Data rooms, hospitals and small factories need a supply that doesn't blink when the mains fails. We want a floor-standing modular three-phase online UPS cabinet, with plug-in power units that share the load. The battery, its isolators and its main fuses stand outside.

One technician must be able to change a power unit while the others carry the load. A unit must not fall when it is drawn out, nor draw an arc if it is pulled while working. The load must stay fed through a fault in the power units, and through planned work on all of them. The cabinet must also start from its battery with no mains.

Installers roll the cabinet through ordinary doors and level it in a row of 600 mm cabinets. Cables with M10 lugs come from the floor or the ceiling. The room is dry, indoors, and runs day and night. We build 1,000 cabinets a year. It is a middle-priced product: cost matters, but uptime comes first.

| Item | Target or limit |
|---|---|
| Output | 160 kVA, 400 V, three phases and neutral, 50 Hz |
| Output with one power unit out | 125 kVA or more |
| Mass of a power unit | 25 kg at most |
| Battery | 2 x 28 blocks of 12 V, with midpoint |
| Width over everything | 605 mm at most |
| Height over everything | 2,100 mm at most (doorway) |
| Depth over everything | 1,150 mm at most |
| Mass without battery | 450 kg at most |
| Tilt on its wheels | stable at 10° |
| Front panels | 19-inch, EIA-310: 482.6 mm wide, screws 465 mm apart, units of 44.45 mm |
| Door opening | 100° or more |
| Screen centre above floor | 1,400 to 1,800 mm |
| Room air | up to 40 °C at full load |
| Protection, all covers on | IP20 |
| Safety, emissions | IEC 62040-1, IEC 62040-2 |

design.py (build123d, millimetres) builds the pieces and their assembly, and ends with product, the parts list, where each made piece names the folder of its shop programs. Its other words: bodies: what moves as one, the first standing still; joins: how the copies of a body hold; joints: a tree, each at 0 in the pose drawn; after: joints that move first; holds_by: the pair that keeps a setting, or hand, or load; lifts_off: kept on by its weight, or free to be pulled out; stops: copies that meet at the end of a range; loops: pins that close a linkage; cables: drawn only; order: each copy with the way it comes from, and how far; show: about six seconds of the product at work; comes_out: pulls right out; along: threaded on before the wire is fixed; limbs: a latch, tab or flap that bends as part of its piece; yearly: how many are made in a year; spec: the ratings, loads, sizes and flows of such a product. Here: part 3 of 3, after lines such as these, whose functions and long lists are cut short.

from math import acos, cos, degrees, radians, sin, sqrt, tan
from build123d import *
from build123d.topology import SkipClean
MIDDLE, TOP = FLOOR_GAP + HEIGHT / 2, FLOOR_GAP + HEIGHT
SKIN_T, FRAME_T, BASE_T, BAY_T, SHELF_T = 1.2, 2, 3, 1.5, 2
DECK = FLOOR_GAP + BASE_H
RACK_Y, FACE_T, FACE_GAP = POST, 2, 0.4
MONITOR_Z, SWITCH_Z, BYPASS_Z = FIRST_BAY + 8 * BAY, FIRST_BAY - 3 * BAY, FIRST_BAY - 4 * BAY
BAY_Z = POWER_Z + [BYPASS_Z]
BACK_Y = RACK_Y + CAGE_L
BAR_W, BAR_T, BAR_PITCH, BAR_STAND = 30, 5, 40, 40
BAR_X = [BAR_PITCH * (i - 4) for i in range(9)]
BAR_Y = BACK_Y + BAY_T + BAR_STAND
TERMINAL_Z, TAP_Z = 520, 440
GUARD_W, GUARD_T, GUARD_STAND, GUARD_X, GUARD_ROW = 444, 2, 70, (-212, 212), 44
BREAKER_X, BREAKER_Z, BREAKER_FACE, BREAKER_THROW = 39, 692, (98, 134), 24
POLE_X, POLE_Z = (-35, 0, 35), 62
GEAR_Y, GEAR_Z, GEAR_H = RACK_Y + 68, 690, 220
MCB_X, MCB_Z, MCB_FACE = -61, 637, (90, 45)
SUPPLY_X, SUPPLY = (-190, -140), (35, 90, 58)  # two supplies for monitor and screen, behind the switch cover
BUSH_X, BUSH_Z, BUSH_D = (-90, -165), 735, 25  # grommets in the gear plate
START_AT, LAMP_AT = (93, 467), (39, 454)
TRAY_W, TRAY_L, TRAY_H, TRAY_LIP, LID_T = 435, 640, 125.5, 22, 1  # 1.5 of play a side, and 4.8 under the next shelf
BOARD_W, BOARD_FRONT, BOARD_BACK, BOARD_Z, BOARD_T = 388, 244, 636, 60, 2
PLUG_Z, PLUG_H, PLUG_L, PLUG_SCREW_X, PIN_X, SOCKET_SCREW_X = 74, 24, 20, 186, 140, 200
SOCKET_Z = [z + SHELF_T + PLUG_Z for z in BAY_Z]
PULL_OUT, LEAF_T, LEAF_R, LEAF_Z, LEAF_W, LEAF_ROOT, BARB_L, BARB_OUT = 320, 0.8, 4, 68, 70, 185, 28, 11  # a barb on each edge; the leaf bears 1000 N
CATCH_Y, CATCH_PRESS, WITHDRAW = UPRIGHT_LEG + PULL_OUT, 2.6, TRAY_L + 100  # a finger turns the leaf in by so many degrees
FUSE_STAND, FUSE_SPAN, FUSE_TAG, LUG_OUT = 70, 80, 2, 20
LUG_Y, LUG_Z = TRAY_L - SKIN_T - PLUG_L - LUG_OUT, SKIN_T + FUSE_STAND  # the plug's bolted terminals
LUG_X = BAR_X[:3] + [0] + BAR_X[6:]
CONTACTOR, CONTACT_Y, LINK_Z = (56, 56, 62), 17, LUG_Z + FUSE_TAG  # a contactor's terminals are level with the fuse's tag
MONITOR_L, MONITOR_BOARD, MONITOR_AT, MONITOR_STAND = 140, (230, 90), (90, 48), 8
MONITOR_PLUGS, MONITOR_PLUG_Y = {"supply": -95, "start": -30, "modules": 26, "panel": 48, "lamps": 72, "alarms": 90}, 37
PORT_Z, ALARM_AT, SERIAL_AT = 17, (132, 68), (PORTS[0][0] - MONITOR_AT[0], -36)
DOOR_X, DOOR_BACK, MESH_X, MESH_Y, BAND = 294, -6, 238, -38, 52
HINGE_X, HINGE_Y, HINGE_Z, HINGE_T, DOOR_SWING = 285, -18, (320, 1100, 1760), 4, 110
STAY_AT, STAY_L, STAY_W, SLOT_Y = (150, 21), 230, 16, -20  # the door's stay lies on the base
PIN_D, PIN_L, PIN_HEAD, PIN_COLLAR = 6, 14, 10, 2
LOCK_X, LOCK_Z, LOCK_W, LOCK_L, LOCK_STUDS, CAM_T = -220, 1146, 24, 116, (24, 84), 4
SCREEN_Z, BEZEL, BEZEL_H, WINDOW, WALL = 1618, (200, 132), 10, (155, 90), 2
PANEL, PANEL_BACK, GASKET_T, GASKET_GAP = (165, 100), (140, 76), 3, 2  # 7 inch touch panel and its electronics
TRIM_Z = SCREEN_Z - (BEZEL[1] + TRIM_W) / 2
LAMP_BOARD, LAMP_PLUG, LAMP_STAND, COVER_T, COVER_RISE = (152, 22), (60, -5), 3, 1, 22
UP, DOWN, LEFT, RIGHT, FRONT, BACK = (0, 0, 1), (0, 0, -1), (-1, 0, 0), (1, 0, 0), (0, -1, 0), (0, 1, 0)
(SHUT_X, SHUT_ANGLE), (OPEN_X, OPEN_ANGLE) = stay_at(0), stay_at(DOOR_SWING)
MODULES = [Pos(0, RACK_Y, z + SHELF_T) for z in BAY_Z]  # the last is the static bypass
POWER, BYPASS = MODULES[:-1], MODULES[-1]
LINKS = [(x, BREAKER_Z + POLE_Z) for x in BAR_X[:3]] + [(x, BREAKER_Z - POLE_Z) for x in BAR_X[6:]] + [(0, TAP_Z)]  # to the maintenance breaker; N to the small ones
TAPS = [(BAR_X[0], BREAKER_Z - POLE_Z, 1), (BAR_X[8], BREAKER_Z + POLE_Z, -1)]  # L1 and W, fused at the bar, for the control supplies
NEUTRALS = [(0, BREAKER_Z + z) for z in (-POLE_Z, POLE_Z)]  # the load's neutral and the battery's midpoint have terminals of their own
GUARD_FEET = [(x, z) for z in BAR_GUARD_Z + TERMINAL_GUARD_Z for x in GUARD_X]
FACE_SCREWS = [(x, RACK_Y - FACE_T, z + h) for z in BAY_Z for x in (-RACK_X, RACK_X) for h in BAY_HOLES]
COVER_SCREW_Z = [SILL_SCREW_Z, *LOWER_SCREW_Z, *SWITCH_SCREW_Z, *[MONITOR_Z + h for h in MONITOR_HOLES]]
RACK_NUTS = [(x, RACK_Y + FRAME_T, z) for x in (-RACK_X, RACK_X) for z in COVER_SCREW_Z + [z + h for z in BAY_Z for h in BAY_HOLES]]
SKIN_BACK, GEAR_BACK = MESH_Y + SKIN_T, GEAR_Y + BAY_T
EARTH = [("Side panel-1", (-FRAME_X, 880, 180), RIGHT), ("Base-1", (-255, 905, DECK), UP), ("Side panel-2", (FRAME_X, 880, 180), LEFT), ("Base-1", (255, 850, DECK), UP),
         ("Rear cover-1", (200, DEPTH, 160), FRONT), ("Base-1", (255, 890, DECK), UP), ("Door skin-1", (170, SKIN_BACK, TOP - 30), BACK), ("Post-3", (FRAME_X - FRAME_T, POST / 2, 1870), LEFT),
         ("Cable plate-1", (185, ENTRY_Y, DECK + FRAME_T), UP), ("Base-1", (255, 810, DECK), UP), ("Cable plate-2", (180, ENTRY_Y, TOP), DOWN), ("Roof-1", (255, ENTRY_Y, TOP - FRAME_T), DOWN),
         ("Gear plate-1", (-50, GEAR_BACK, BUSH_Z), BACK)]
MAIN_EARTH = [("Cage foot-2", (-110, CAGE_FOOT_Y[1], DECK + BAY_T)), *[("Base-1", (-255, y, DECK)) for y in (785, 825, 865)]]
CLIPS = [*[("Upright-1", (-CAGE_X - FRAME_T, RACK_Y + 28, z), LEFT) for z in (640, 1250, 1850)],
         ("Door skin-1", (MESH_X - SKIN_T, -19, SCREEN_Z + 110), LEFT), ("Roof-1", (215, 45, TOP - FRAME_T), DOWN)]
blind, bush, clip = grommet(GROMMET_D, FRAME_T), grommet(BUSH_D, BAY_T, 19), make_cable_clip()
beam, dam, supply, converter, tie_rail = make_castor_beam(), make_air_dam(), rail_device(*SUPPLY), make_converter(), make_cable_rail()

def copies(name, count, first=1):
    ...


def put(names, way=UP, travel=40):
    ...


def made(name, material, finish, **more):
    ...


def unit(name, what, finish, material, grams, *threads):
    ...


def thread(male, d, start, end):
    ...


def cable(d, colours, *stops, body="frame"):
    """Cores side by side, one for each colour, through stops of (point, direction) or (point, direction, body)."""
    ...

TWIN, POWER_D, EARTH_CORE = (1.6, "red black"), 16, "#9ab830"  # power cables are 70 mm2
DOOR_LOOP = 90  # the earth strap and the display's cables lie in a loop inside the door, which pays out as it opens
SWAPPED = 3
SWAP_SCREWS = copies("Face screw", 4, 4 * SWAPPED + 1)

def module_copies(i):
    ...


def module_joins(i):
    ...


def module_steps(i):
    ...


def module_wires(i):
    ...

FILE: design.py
def cabinet_wires():
    """Mains and output each feed a control supply through two poles of the small breakers. These serve monitor and screen only: each module has a supply of its own.

    With mains and output dead, the power modules that are awake feed the monitor through the bus cable.
    """
    def breakers(k, s):
        return (MCB_X + 18 * (k - 2), GEAR_Y - 30, MCB_Z + 41 * s), (0, 0, s)

    def supply(n, s, dx=0):
        return (SUPPLY_X[n] + dx, GEAR_Y - 30, MCB_Z + s * SUPPLY[1] / 2), (0, 0, s)

    def bush(n, k, way):
        return [((BUSH_X[n] + 4 * (k - 1.5), GEAR_Y + way[1] * y, BUSH_Z), way) for y in (-10, 10)]

    def into(stop):
        return stop[0], tuple(-v for v in stop[1])

    def monitor(name, dx=0):
        return (MONITOR_AT[0] + MONITOR_PLUGS[name] + dx, RACK_Y + MONITOR_AT[1] + MONITOR_PLUG_Y, MONITOR_Z + SHELF_T + MONITOR_STAND + BOARD_T), DOWN

    def stud(k):
        on, point, way = EARTH[k]
        return Vector(point) + Vector(way) * 14, way, "door" if on == "Door skin-1" else "frame"

    def riser(dy):
        return ((-210, 140 + dy, 545), LEFT), *[((x - 8, y + dy, z), UP) for _, (x, y, z), _ in CLIPS[:3]], ((-215, 140 + dy, MONITOR_Z + 60), RIGHT)

    def over_hinge(d):
        (x, y, z), (a, b, c) = CLIPS[3][1], CLIPS[4][1]
        loop = [(point, UP, "door") for point in ((x - 6, y + d, z), (x - DOOR_LOOP, y + d, z + 60), (x - 10, 6 + d, z + 120))]
        return *loop, ((247, 20 + d, MONITOR_Z + 60), UP), ((a + d, b, c - 6), BACK)

    sockets = [(-180, BACK_Y + 22, z) for z in sorted(SOCKET_Z)]
    lamp_plug = LAMP_PLUG[0], SKIN_BACK + LAMP_STAND + BOARD_T, TRIM_Z + LAMP_PLUG[1]
    wires = []
    for dx, (x, z) in zip(2 * POLE_X, LINKS):
        wires += cable(POWER_D, "black", ((BREAKER_X + dx, GEAR_Y + 40, z), BACK), ((BREAKER_X + dx, GEAR_Y + 160, z), BACK), ((x, BAR_Y - 9, z), BACK))
    for n, (x, z, s) in enumerate(TAPS):
        for k, colour, start in ((2 * n, "brown", (x, BAR_Y - 24, z + 60 * s)), (2 * n + 1, "blue", (0, BAR_Y - 9, TAP_Z))):
            wires += cable(3.5, colour, (start, FRONT), ((start[0], BACK_Y - 30, start[2]), FRONT), ((BUSH_X[0] - 4 * k, 300, BUSH_Z - 40), FRONT), *bush(0, k, FRONT), into(breakers(k, 1)))
            wires += cable(3.5, colour, breakers(k, -1), ((-115, GEAR_Y - 30, 570 - 4 * k), LEFT), into(supply(n, -1, 10 * (k % 2) - 5)))
    wires += cable(3.5, "brown", breakers(0, -1), into(breakers(4, -1)))  # the surge arrester
    for a, b in zip(sockets, sockets[1:]):  # CAN, and the power modules' 24 V for the monitor
        wires += cable(5, "blue", (a, (-0.35, 0, 1)), (b, (0.35, 0, 1)))
    for k in range(0, len(EARTH) - 1, 2):
        loop = [((215 - DOOR_LOOP, -16, TOP - 70), DOWN, "door"), ((225, 4, 1915), DOWN, "door"), ((247, 14, 1880), DOWN)] if EARTH[k][0] == "Door skin-1" else []
        wires += cable(4, EARTH_CORE, stud(k), *loop, into(stud(k + 1)))
    for k, end in ((2, breakers(4, 1)), (3, supply(1, 1, 8))):  # the arrester, and the minus of the 24 V
        wires += cable(3.5, EARTH_CORE, stud(-1), *bush(1, k, FRONT), into(end))
    (_, (x, y, z)), (_, (a, b, c)) = MAIN_EARTH[:2]
    wires += cable(14, EARTH_CORE, ((x, y, z + 22), UP), ((a, b, c + 22), DOWN))
    wires += cable(2.5, "red black", supply(1, 1, -8), into(supply(0, 1, 5)))
    wires += cable(2.5, "red black", supply(0, 1, -8), *bush(1, 0, BACK), ((-185, 170, 600), DOWN), *riser(-5), monitor("supply"))
    for k, start in enumerate((((START_AT[0], RACK_Y + 38, START_AT[1]), BACK), ((BREAKER_X, GEAR_Y - 30, BREAKER_Z - 80.5), DOWN), ((LAMP_AT[0], RACK_Y + 14, LAMP_AT[1]), BACK))):
        wires += cable(*TWIN, start, ((0, 140, 530), LEFT), *riser(2.5 * k), monitor("start", 4 * k))  # start switch, the breaker's auxiliary contact, lamp
    wires += cable(5, "grey", ((ALARM_AT[0], RACK_Y + 10, MONITOR_Z + SHELF_T + ALARM_AT[1]), BACK), monitor("alarms"))
    wires += cable(5, "blue", (sockets[-1], LEFT), ((-200, BACK_Y, MONITOR_Z + 40), FRONT), monitor("modules"))
    wires += cable(2.5, "red black", (sockets[-1], LEFT), ((-208, BACK_Y, MONITOR_Z + 40), FRONT), monitor("supply"))
    wires += cable(5, "black", ((40, MESH_Y + 7, SCREEN_Z + PANEL_BACK[1] / 2), UP, "door"), ((60, -24, SCREEN_Z + 80), UP, "door"), *over_hinge(-3), monitor("panel"))
    return wires + cable(4, "black", (lamp_plug, BACK, "door"), ((100, -22, TRIM_Z - 40), RIGHT, "door"), *over_hinge(3), monitor("lamps"))


BLACK, ZINC, STEEL, GALVANISED = "#1d1d20 paint", "zinc steel", "steel DC01", "galvanised steel DX51D"
POSTS, UPRIGHTS = copies("Post", 4), copies("Upright", 4)
SHELVES, BACKS = copies("Shelf", len(BAY_Z) + 2), copies("Backplane", len(BAY_Z)) + ["Terminal rail-1"]
DOOR = ["Door skin-1", "Lock stile-1", "Hinge stile-1", *copies("Stile plate", 7), "Lock body-1", *copies("Lock nut", 2), "Bezel-1", "Touch panel-1", "Screen gasket-1", "Trim-1",
        "Lamp window-1", *copies("Lamp spacer", 2), "Lamp board-1", *copies("Trim screw", 2), "Screen cover-1", *copies("Bezel screw", 4),
        "Earth stud-7", "Earth nut-7", "Stay rail-1", "Cable clip-4"]
UNSCREW = -12 * 360
PLUG_THREADS = [thread(False, 4, (x, 0, 0), (x, -10, 0)) for x in (-PLUG_SCREW_X, PLUG_SCREW_X)]
RACK_SIDES = [copies("Rack nut", len(RACK_NUTS) // 2, 1 + k * len(RACK_NUTS) // 2) for k in (0, 1)]


def earth_steps(on, travel=30):
    """The earth studs of one piece, and their nuts."""
    return [put(f"{n}-{k + 1}", way, travel) for n in ("Earth stud", "Earth nut") for k, (piece, _, way) in enumerate(EARTH) if piece == on]


product = {
    "name": "Modular UPS cabinet, 160 kVA",
    "yearly": 1000,
    "pieces": dict([
        *[made(n, STEEL, BLACK) for n in ("Roof", "Post", "Side panel", "Rear cover", "Cable plate", "Switch cover", "Lower cover", "Sill", "Monitor tray", "Module face",
                                          "Door skin", "Lock stile", "Hinge stile", "Stile plate", "Hinge bracket", "Screen cover", "Castor beam", "Stay", "Stay rail")],
        *[made(n, GALVANISED, ZINC) for n in ("Upright", "Shelf", "Cage foot", "Backplane", "Terminal rail", "Gear plate", "Cable rail", "Tray", "Lid")],
        made("Base", "mild steel S235", BLACK), made("Hinge pin", "mild steel S235", BLACK), made("Module handle", "mild steel S235", "chrome"), made("Lock cam", STEEL, ZINC),
        *[made(n, "copper", "tin") for n in ("Busbar", "Bypass link")], made("Heat sink", "aluminium 6063-T6", "aluminium"), *[made(n, "PC V0", "clear") for n in ("Bar guard", "Terminal guard")],
        made("Stop leaf", "stainless spring steel 301", "stainless steel", flexible=True),
        made("Bezel", "PC-ABS V0", "#77777c plastic"), made("Trim", "ABS", "chrome"), made("Lamp window", "PC", "#141418 plastic"),
        made("Screen gasket", "foam", "black foam"), made("Air dam", "foam", "black foam"),
        *[made(n, "FR4", "green plastic") for n in ("Power board", "Control board", "Bypass board", "Monitor board", "Lamp board")],  # without firmware
        *[(n, {"bought": what}) for what, names in {
            "ISO7045 M4x8": ("Plate screw", "Socket screw", "Guard screw", "Rail screw", "Monitor screw", "Board screw", "Control screw", "Lid screw"),
            "ISO7045 M5x12": ("Stage screw", "Thyristor screw"), "ISO7045 M4x25": ("Breaker screw",), "ISO7045 M4x10": ("Plug screw",), "ISO7089 M5": ("Plug washer",),
            "ISO7045 M5x10": ("Rear screw", "Cage screw", "Handle screw"), "ISO7045 M6x12": ("Cover screw", "Face screw", "Cable rail screw"), "DIN6799 4": ("Hinge clip",), "STUD M6x12": ("Fuse stud",),
            "TAPPING 2.9x9.5": ("Bezel screw",), "TAPPING 2.9x13": ("Trim screw",), "TAPPING 5.5x13": ("Fan screw",), "CLINCH M4": ("Lid nut",), "CLINCH M6": ("Rack nut",),
            "ISO4032 M4": ("Sink nut", "Leaf nut", "Floor nut"), "ISO4032 M5": ("Lock nut",), "ISO4032 M6": ("Earth nut", "Cable rail nut"), "ISO4032 M8": ("Insulator nut",),
            "ISO4032 M10": ("Link nut", "Main earth nut"), "ISO4032 M12": ("Castor nut",), "ISO4035 M16": ("Foot lock nut",), "ISO4035 M20": ("Switch nut",), "STUD M4x10": ("Sink stud", "Leaf stud", "Floor stud"),
            "STANDOFF M4x60": ("Board standoff", "Control standoff"), "STANDOFF M4x8": ("Monitor standoff",), "FOOT 12x6.5": ("Door buffer",)}.items() for n in names],
        ("Roof bolt", {"bought": "ISO4762 M12x25", "finish": "blackened steel"}), ("Roof washer", {"bought": "ISO7089 M12", "finish": "blackened steel"}),
        *[unit(n, f"hexagon bolt M{d} x {length} with captive conical spring washer", ZINC, "steel", grams, thread(True, d, (0, 0, 0), (0, 0, d / 4 - length)))
          for n, d, length, grams in (("Bar screw", 6, 16, 7), ("Cam screw", 6, 12, 6), ("Lug bolt", 8, 16, 14), ("Bypass link bolt", 8, 20, 16), ("Terminal bolt", 10, 25, 31), ("Link bolt", 10, 25, 31))],
        unit("Main earth stud", "earth weld stud M10 with a flange of 24", "copper", "steel", 19, thread(True, 10, (0, 0, 2), (0, 0, 22))),
        unit("Wire grommet", "open grommet 25, bore 19", "black rubber", "rubber EPDM", 3),
        unit("Panel screw", "flanged button head screw ISO 7380-2 M4 x 8", ZINC, "steel", 1.5, thread(True, 4, (0, 0, 0), (0, 0, -8))),
        unit("Cable clip", "self-adhesive cable clip 19 x 19", "black plastic", "PA6 V0", 2),
        unit("Foot nut", "weld nut DIN 929 M16", BLACK, "steel", 28, thread(False, 16, (0, 0, 0), (0, 0, 13))),
        unit("Roof nut", "weld nut DIN 929 M12", BLACK, "steel", 14, thread(False, 12, (0, 0, 0), (0, 0, 10))),
        unit("Earth stud", "earth weld stud M6 with a flange of 18", "copper", "steel", 7, thread(True, 6, (0, 0, 2), (0, 0, 14))),
        unit("Foot", "levelling foot M16, pad 45", "#4a4a4e paint", "steel", 300, thread(True, 16, (0, 0, 30), (0, 0, DECK + 15))),
        unit("Castor", "swivel castor 50, stem M12, 250 kg", ZINC, "steel", 300, thread(True, 12, (0, 0, 0), (0, 0, 20))),
        unit("Grommet", "blind grommet 63", "black rubber", "rubber EPDM", 20),
        unit("Insulator", "standoff insulator 40, 1000 V, M8 stud and M10 insert", "#8a2a20 plastic", "PBT-GF30 V0", 60,
             thread(True, 8, (0, 0, 0), (0, 0, -12)), thread(False, 10, (0, 0, BAR_STAND), (0, 0, BAR_STAND - 18))),
        unit("Guard post", "nylon hex spacer M4 x 70, male and female", "white plastic", "PA6", 5,
             thread(True, 4, (0, 0, 0), (0, 0, -6)), thread(False, 4, (0, 0, GUARD_STAND), (0, 0, GUARD_STAND - 10))),
        unit("Lamp spacer", "nylon spacer 3.2 x 6 x 3", "white plastic", "PA6", 0.1),
        unit("Bay socket", "drawer connector socket, 9 floating poles 250 A 1000 V, earth and signal contacts, 2 bridged pilot contacts", "black plastic", "PBT-GF30 V0", 700,
             *[thread(False, 6, (x, BAR_STAND, 0), (x, BAR_STAND - 12, 0)) for x in BAR_X]),
        unit("Module plug", "drawer connector plug, 9 poles 50 A 1000 V with solder pins, earth and signal contacts, 2 first-break pilot pins 3 A", "black plastic", "PBT-GF30 V0", 450, *PLUG_THREADS),
        unit("Bypass plug", "drawer connector plug, 9 poles 250 A 1000 V with M8 terminals, earth and signal contacts, 2 first-break pilot pins 3 A", "black plastic", "PBT-GF30 V0", 850, *PLUG_THREADS,
             *[thread(False, 8, (x, -PLUG_L - LUG_OUT, LUG_Z - PLUG_Z), (x, -PLUG_L - LUG_OUT, LUG_Z - PLUG_Z - 8)) for x in LUG_X]),
        unit("Bypass fuse", "semiconductor fuse aR 350 A 500 V, 70 kA2s, size 000 with bolted tags", "white plastic", "ceramic", 130),
        unit("Fuse post", "standoff insulator 70, 1000 V, M6 and M8 inserts", "#8a2a20 plastic", "PBT-GF30 V0", 70,
             thread(False, 6, (0, 0, 0), (0, 0, 14)), thread(False, 8, (0, 0, FUSE_STAND), (0, 0, FUSE_STAND - 16))),
        unit("Backfeed contactor", "sealed contactor, 1 pole normally open 300 A 690 V, coil 24 V 6 W, M8 terminals", "black plastic", "PBT-GF30 V0", 430,
             *[thread(False, 8, (0, y, LINK_Z - SKIN_T), (0, y, LINK_Z - SKIN_T - 16)) for y in (-CONTACT_Y, CONTACT_Y)]),
        unit("Current transformer", "three-phase current transformer 300 A to 0.1 A", "black plastic", "PC V0", 450),
        unit("Module supply", "enclosed power supply 24 V 75 W, 150 to 1000 V DC or 110 to 700 V AC, fused, reinforced insulation", "aluminium", "aluminium", 330),
        unit("Tap fuse", "bolt-on fuse carrier with a link 10 x 38, gG 16 A 500 V 120 kA", "light grey plastic", "PA6 V0", 50),
        unit("Neutral stud", "press-in busbar stud M10 x 30, ribbed neck 11", ZINC, "steel", 24, thread(True, 10, (0, 0, BAR_T - 1), (0, 0, 30))),
        unit("Fan", "fan 120 x 38, 24 V 10 W, with speed input and tacho", "black plastic", "PBT-GF30 V0", 330),
        unit("Power stage", "SiC power stage, four half bridges 1200 V 75 A, 40 kHz, with isolated drivers, current and heat sensors and thermal trip", "black plastic", "PPS-GF40", 120),
        unit("Thyristor switch", "thyristor AC switch 480 V 300 A, 300 kA2s, trigger 3 to 32 V, with thermistor", "black plastic", "PBT-GF30 V0", 450),
        unit("Ready switch", "round snap-in switch 20, 24 V", "light grey plastic", "PA6 V0", 8),
        unit("Battery start button", "snap-in push button 22, momentary, 2 poles normally open 500 V DC 2 A, reinforced insulation", "black plastic", "PA6 V0", 30),
        unit("Blanking cap", "snap-in blanking cap 22", "black plastic", "PA6 V0", 3),
        unit("Status lamp", "snap-in LED lamp 8, 24 V", "#9fd8a8 plastic", "PC", 3),
        unit("Alarm terminal", "feed-through terminal block, 10 ways", "#3f9a58 plastic", "PA6 V0", 20),
        unit("Start switch", "rotary switch 24 V, plate 64, bush M20", "light grey plastic", "PA6 V0", 90, thread(True, 20, (0, 0, 0), (0, 0, -16))),
        unit("Maintenance breaker", "moulded-case breaker 3 poles 250 A 400 V, rear terminals, auxiliary contact", "light grey plastic", "PBT-GF30 V0", 2000),
        unit("Breaker toggle", "moulded-case breaker 3 poles 250 A 400 V, rear terminals, auxiliary contact", "black plastic", "PA6 V0", 15),
        unit("DIN rail", "top-hat rail 35 x 7.5, 196 long", ZINC, "steel", 55),
        unit("Auxiliary breakers", "two miniature circuit breakers 2 poles 6 A 230 V, with surge arrester, 5 units, clip on a rail", "white plastic", "PA6 V0", 550),
        unit("Control supply", "power supply 230 V to 24 V 30 W for parallel use, class II, clips on a rail", "light grey plastic", "PC V0", 120),
        unit("Lock body", "cabinet handle lock 116 x 24, quarter turn with detent", "chrome", "zinc", 110, *[thread(True, 5, (0, -y, 0), (0, -y, -10)) for y in LOCK_STUDS]),
        unit("Lock handle", "cabinet handle lock 116 x 24, quarter turn with detent", "chrome", "zinc", 110,
             thread(False, 6, (0, 0, MESH_Y - FRAME_T - CAM_T + 0.2), (0, 0, MESH_Y - FRAME_T - CAM_T + 12))),
        unit("Touch panel", "touch display 7 inch, 24 V 4 W, RS485", "#3a3d44 plastic", "PC", 260),
    ]),
    "bodies": {"frame": ["Base-1"], "door": DOOR, "handle": ["Lock handle-1", "Lock cam-1", "Cam screw-1"], "toggle": ["Breaker toggle-1"], "stay": ["Stay-1", "Hinge pin-5"],
               "module": sum(module_copies(SWAPPED).values(), []), **{f"screw {k + 1}": [s] for k, s in enumerate(SWAP_SCREWS)}},
    "joins": [
        # Arc welds on frame, beams, brackets and stile plates; plug welds on the pins' stubs; projection and stud welds on nuts and studs; spot welds on cage, stiles and stay rail.
        # "press" is a clinch, where the sheet flows into the fastener's undercut; "glue" is a self-adhesive backing
        *[[p, deck, "weld"] for p in POSTS for deck in ("Base-1", "Roof-1")],
        *[[n, "Base-1", "weld"] for n in copies("Foot nut", 4)], *[[n, "Roof-1", "weld"] for n in copies("Roof nut", 4)],
        *[[b, "Post-3", "weld"] for b in copies("Hinge bracket", 3)], *[[f"Hinge pin-{k}", f"Hinge bracket-{k}", "weld"] for k in (1, 2, 3)],
        *[["Base-1", b, "weld"] for b in copies("Castor beam", 2) + ["Hinge pin-4"]], ["Hinge pin-5", "Stay-1", "weld"], ["Stay rail-1", "Door skin-1", "weld"],
        *[[f"{name}-{k + 1}", place[0], join] for name, places, join in (("Earth stud", EARTH, "weld"), ("Main earth stud", MAIN_EARTH, "weld"), ("Cable clip", CLIPS, "glue"))
          for k, place in enumerate(places)],
        *[[n, u, "press"] for side, u in zip(RACK_SIDES, UPRIGHTS) for n in side],
        *[[s, u, "weld"] for s in SHELVES for u in UPRIGHTS],
        *[[s, u, "weld"] for s in ("Cage foot-1", "Gear plate-1") for u in UPRIGHTS[:2]], *[[s, u, "weld"] for s in ["Cage foot-2"] + BACKS for u in UPRIGHTS[2:]],
        ["Lock stile-1", "Door skin-1", "weld"], ["Hinge stile-1", "Door skin-1", "weld"],
        *[[s, "Hinge stile-1" if k < 5 else "Lock stile-1", "weld"] for k, s in enumerate(copies("Stile plate", 7))],
        *[[g, f"Cable plate-{k // 3 + 1}", "snap"] for k, g in enumerate(copies("Grommet", 6))],
        ["Door buffer-1", "Base-1", "glue"], ["Door buffer-2", "Roof-1", "glue"], ["Lamp window-1", "Trim-1", "glue"], ["Screen gasket-1", "Touch panel-1", "glue"],
        *[[s, "DIN rail-1", "snap"] for s in ["Auxiliary breakers-1", *copies("Control supply", 2)]], *[[g, "Gear plate-1", "snap"] for g in copies("Wire grommet", 2)],
        [f"Status lamp-{len(MODULES) + 1}", "Switch cover-1", "snap"], ["Alarm terminal-1", "Monitor tray-1", "snap"],
        *[[s, "Monitor tray-1", "press"] for s in copies("Monitor standoff", 4)], *[[s, "Busbar-5", "press"] for s in copies("Neutral stud", 2)],
        *[[f"Hinge clip-{k}", f"Hinge pin-{k}", "snap"] for k in (1, 2, 3)],
        *[j for i in range(len(MODULES)) for j in module_joins(i)],
    ],
    "joints": [
        {"name": "handle", "type": "hinge", "on": "door", "moves": "handle", "at": [LOCK_X, MESH_Y, LOCK_Z], "axis": FRONT, "range": [0, 90], "holds_by": ["Lock handle-1", "Lock body-1"]},
        {"name": "door", "type": "hinge", "on": "frame", "moves": "door", "at": [HINGE_X, HINGE_Y, HINGE_Z[1]], "axis": UP, "range": [0, DOOR_SWING], "after": {"handle": 90}},
        {"name": "stay", "type": "hinge", "on": "frame", "moves": "stay", "at": [*STAY_AT, DECK + PIN_COLLAR], "axis": UP, "range": [0, OPEN_ANGLE - SHUT_ANGLE], "lifts_off": True},
        *[{"name": f"screw {k + 1}", "type": "screw", "on": "frame", "moves": f"screw {k + 1}", "at": FACE_SCREWS[4 * SWAPPED + k], "axis": BACK, "pitch": 1,
           "range": [UNSCREW, 0], "comes_out": True, "after": {"handle": 90, "door": DOOR_SWING}} for k in range(4)],
        {"name": "module", "type": "slide", "on": "frame", "moves": "module", "at": [0, RACK_Y, BAY_Z[SWAPPED] + SHELF_T], "axis": FRONT, "range": [0, WITHDRAW],
         "comes_out": True, "after": {"handle": 90, "door": DOOR_SWING, "catch": CATCH_PRESS, **{f"screw {k + 1}": UNSCREW for k in range(4)}}},
        {"name": "toggle", "type": "slide", "on": "frame", "moves": "toggle", "at": [BREAKER_X, RACK_Y, BREAKER_Z], "axis": UP, "range": [0, BREAKER_THROW],
         "holds_by": ["Breaker toggle-1", "Maintenance breaker-1"]},
    ],
    "limbs": [{"name": "catch", "of": f"Stop leaf-{SWAPPED + 1}", "box": [[-BARB_OUT - 1, LEAF_ROOT + 10, -LEAF_W], [2, CATCH_Y + BARB_L + 1, LEAF_W]],
               "at": [SKIN_T - TRAY_W / 2, RACK_Y + LEAF_ROOT + 10, BAY_Z[SWAPPED] + SHELF_T + LEAF_Z], "axis": DOWN, "range": [0, CATCH_PRESS]}],
    "loops": [{"between": ["door", "stay"], "type": "slot", "at": [SHUT_X, SLOT_Y, DECK - FRAME_T / 2], "axis": UP, "along": RIGHT}],
    "stops": [{"joint": "door", "at": 0, "between": ["Door skin-1", "Door buffer-1"]}, {"joint": "door", "at": DOOR_SWING, "between": ["Hinge pin-5", "Stay rail-1"]},
              {"joint": "module", "at": 0, "between": [f"Module face-{SWAPPED + 1}", "Upright-1"]}],

    "cables": cabinet_wires() + [w for i in range(len(MODULES)) for w in module_wires(i)],
    "spec": {"size": [1030, 600, 2050], "volts": 400, "watts": 160000, "ip": 20, "mates": [["Module face-1", "rack 19"]]},

    # Wiring, and the coating of each weldment before anything is fitted to it, are left out of the order
    "order": [
        put("Base-1"), put(copies("Foot nut", 4) + copies("Castor beam", 2), DOWN), put("Hinge pin-4"), put(POSTS, UP, 60),
        {"group": "roof", "steps": [put("Roof-1"), put(copies("Roof nut", 4), DOWN, 70), *earth_steps("Roof-1", 70)]}, put("@roof", UP, 70),
        {"group": "hinges", "steps": [put(copies("Hinge bracket", 3)), put(copies("Hinge pin", 3))]}, put("@hinges", FRONT),
        *earth_steps("Base-1"), *earth_steps("Post-3", 60), put(copies("Main earth stud", 3, 2)),
        put(copies("Foot", 4), DOWN, 70), put(copies("Castor", 4), DOWN, 70), put(copies("Castor nut", 4)), put(copies("Roof washer", 4)), put(copies("Roof bolt", 4)),
        *[{"put": copies("Foot lock nut", 2, k), "path": [[0, 0, 40], [x, 0, 0], [0, 0, 40]]} for k, x in ((1, 80), (3, -80))], put("Cable clip-5", DOWN, 70),
        {"group": "cage", "steps": [put(UPRIGHTS), put(sum(RACK_SIDES, []), BACK), put(copies("Cage foot", 2), DOWN), put("Main earth stud-1"), put("Gear plate-1", FRONT, 90),
                                    *earth_steps("Gear plate-1"), put(SHELVES, BACK, 700), put(BACKS, BACK), put(copies("Cable clip", 3), LEFT)]},
        {"put": ["@cage"], "path": [[0, 3, 0], [-650, 0, 0]]}, {"put": copies("Main earth nut", 4), "path": [[0, 0, 40], [60, 0, 0], [0, 330, 0]]},
        {"put": copies("Cage screw", 3), "path": [[0, 80, 0], [-60, 0, 0]]}, {"put": copies("Cage screw", 3, 4), "path": [[0, 80, 0], [60, 0, 0]]}, put(copies("Cage screw", 4, 7)),
        *[step for n in copies("Cable plate", 2) for step in ({"group": n.lower(), "steps": [put(n), *earth_steps(n)]}, put("@" + n.lower()))],
        put(copies("Plate screw", 8)), put(copies("Grommet", 6)),
        put(copies("Bay socket", len(MODULES)), BACK, 300), put(copies("Socket screw", 2 * len(MODULES)), BACK), put(copies("Insulator", 9), BACK, 300), put(copies("Insulator nut", 9), FRONT, 720),
        {"group": "bars", "steps": [put(copies("Busbar", 9)), put(copies("Neutral stud", 2) + copies("Tap fuse", 2), FRONT),
                                    put(copies("Link bolt", len(LINKS + TAPS)), FRONT), put(copies("Link nut", len(LINKS + TAPS + NEUTRALS)), BACK)]}, put("@bars", BACK, 300),
        put(copies("Bar screw", 9 * len(MODULES)), BACK), put(copies("Terminal bolt", 9), BACK),
        put(copies("Guard post", len(GUARD_FEET)), BACK, 300), put(copies("Guard post", 6, len(GUARD_FEET) + 1), BACK, 300),
        put("Bar guard-1", BACK, 300), put("Terminal guard-1", BACK, 300), put(copies("Guard screw", len(GUARD_FEET)), BACK),
        {"put": copies("Cable rail", 3), "path": [[0, 85, 0], [-600, 0, 0]]},
        *[{"put": copies(n, 3, k), "path": [[0, y, 0], [x, 0, 0]]} for n, y in (("Cable rail screw", 40), ("Cable rail nut", -70)) for k, x in ((1, -80), (4, 80))],
        put(["Maintenance breaker-1", "Breaker toggle-1"], FRONT, 200), put(copies("Breaker screw", 4), FRONT, 120),
        put("DIN rail-1", FRONT, 150), put(copies("Rail screw", 2), FRONT, 150), put(["Auxiliary breakers-1", *copies("Control supply", 2)], FRONT, 150),
        {"put": copies("Wire grommet", 2), "path": [[0, 60, 0], [-400, 0, 0]]},
        {"group": "switch cover", "steps": [put("Switch cover-1"), put(["Start switch-1", f"Status lamp-{len(MODULES) + 1}"], FRONT, 60), put("Switch nut-1", BACK, 60)]},
        put("@switch cover", FRONT, 120), {"put": ["Sill-1"], "path": [[0, -10, 0], [0, 0, 20], [0, -70, 0]]}, put("Lower cover-1", FRONT, 70),
        {"group": "monitor", "steps": [put("Monitor tray-1"), put(copies("Monitor standoff", 4), DOWN), put("Monitor board-1"), put(copies("Monitor screw", 4)), put("Alarm terminal-1", FRONT)]},
        put("@monitor", FRONT, 220), put(copies("Cover screw", 2 * len(COVER_SCREW_Z)), FRONT),
        *[step for i in [len(POWER), *range(len(POWER))] for step in module_steps(i)], put(copies("Face screw", 4 * len(MODULES)), FRONT),
        put(copies("Door buffer", 2), FRONT),
        {"group": "door", "steps": [
            put("Door skin-1"), put("Lock stile-1", LEFT), put("Hinge stile-1", RIGHT), put(copies("Stile plate", 7), BACK), *earth_steps("Door skin-1"), put("Stay rail-1", BACK),
            {"put": ["Cable clip-4"], "path": [[-20, 0, 0], [0, 40, 0]]},
            put(["Lock body-1", "Lock handle-1"], FRONT, 60), put(copies("Lock nut", 2), BACK), put("Lock cam-1", BACK), put("Cam screw-1", BACK),
            {"group": "screen", "steps": [put("Bezel-1"), put("Touch panel-1", BACK), put("Screen gasket-1", BACK)]}, put("@screen", FRONT),
            put("Trim-1", FRONT), put("Lamp window-1", FRONT), put(copies("Lamp spacer", 2), BACK), put("Lamp board-1", BACK), put(copies("Trim screw", 2), BACK),
            put("Screen cover-1", BACK), put(copies("Bezel screw", 4), BACK),
            {"group": "stay", "steps": [put("Stay-1"), put("Hinge pin-5", DOWN)]}, {"put": ["@stay"], "path": [[0, 0, 20], [0, 40, 0]]}]},
        {"put": ["@door"], "path": [[0, 0, PIN_L], [13, 0, 0], [0, -80, 0]]},
        {"put": copies("Hinge clip", 3), "path": [[-39, 0, 0], [0, 40, 0]]},  # from inside the stile
        *[step for k, (name, way) in enumerate((("Side panel-1", LEFT), ("Side panel-2", RIGHT), ("Rear cover-1", BACK))) for step in (
            {"group": f"panel {k + 1}", "steps": [put(name), *earth_steps(name)]}, put(f"@panel {k + 1}", way))],
        put(copies("Panel screw", 6), LEFT), put(copies("Panel screw", 6, 7), RIGHT), put(copies("Rear screw", 6), BACK),
    ],
    "show": [{"light": True, "seconds": 0.5}, {"move": {"handle": 90}, "seconds": 0.7}, {"move": {"door": DOOR_SWING}, "seconds": 1.5},
             {"move": {f"screw {k + 1}": UNSCREW for k in range(4)}, "seconds": 0.8}, {"move": {"module": PULL_OUT}, "seconds": 1},
             {"move": {"module": PULL_OUT - 3}, "seconds": 0.2}, {"move": {"catch": CATCH_PRESS}, "seconds": 0.3}, {"move": {"module": WITHDRAW}, "seconds": 1}, {"move": {"module": 0}, "seconds": 1}],
}
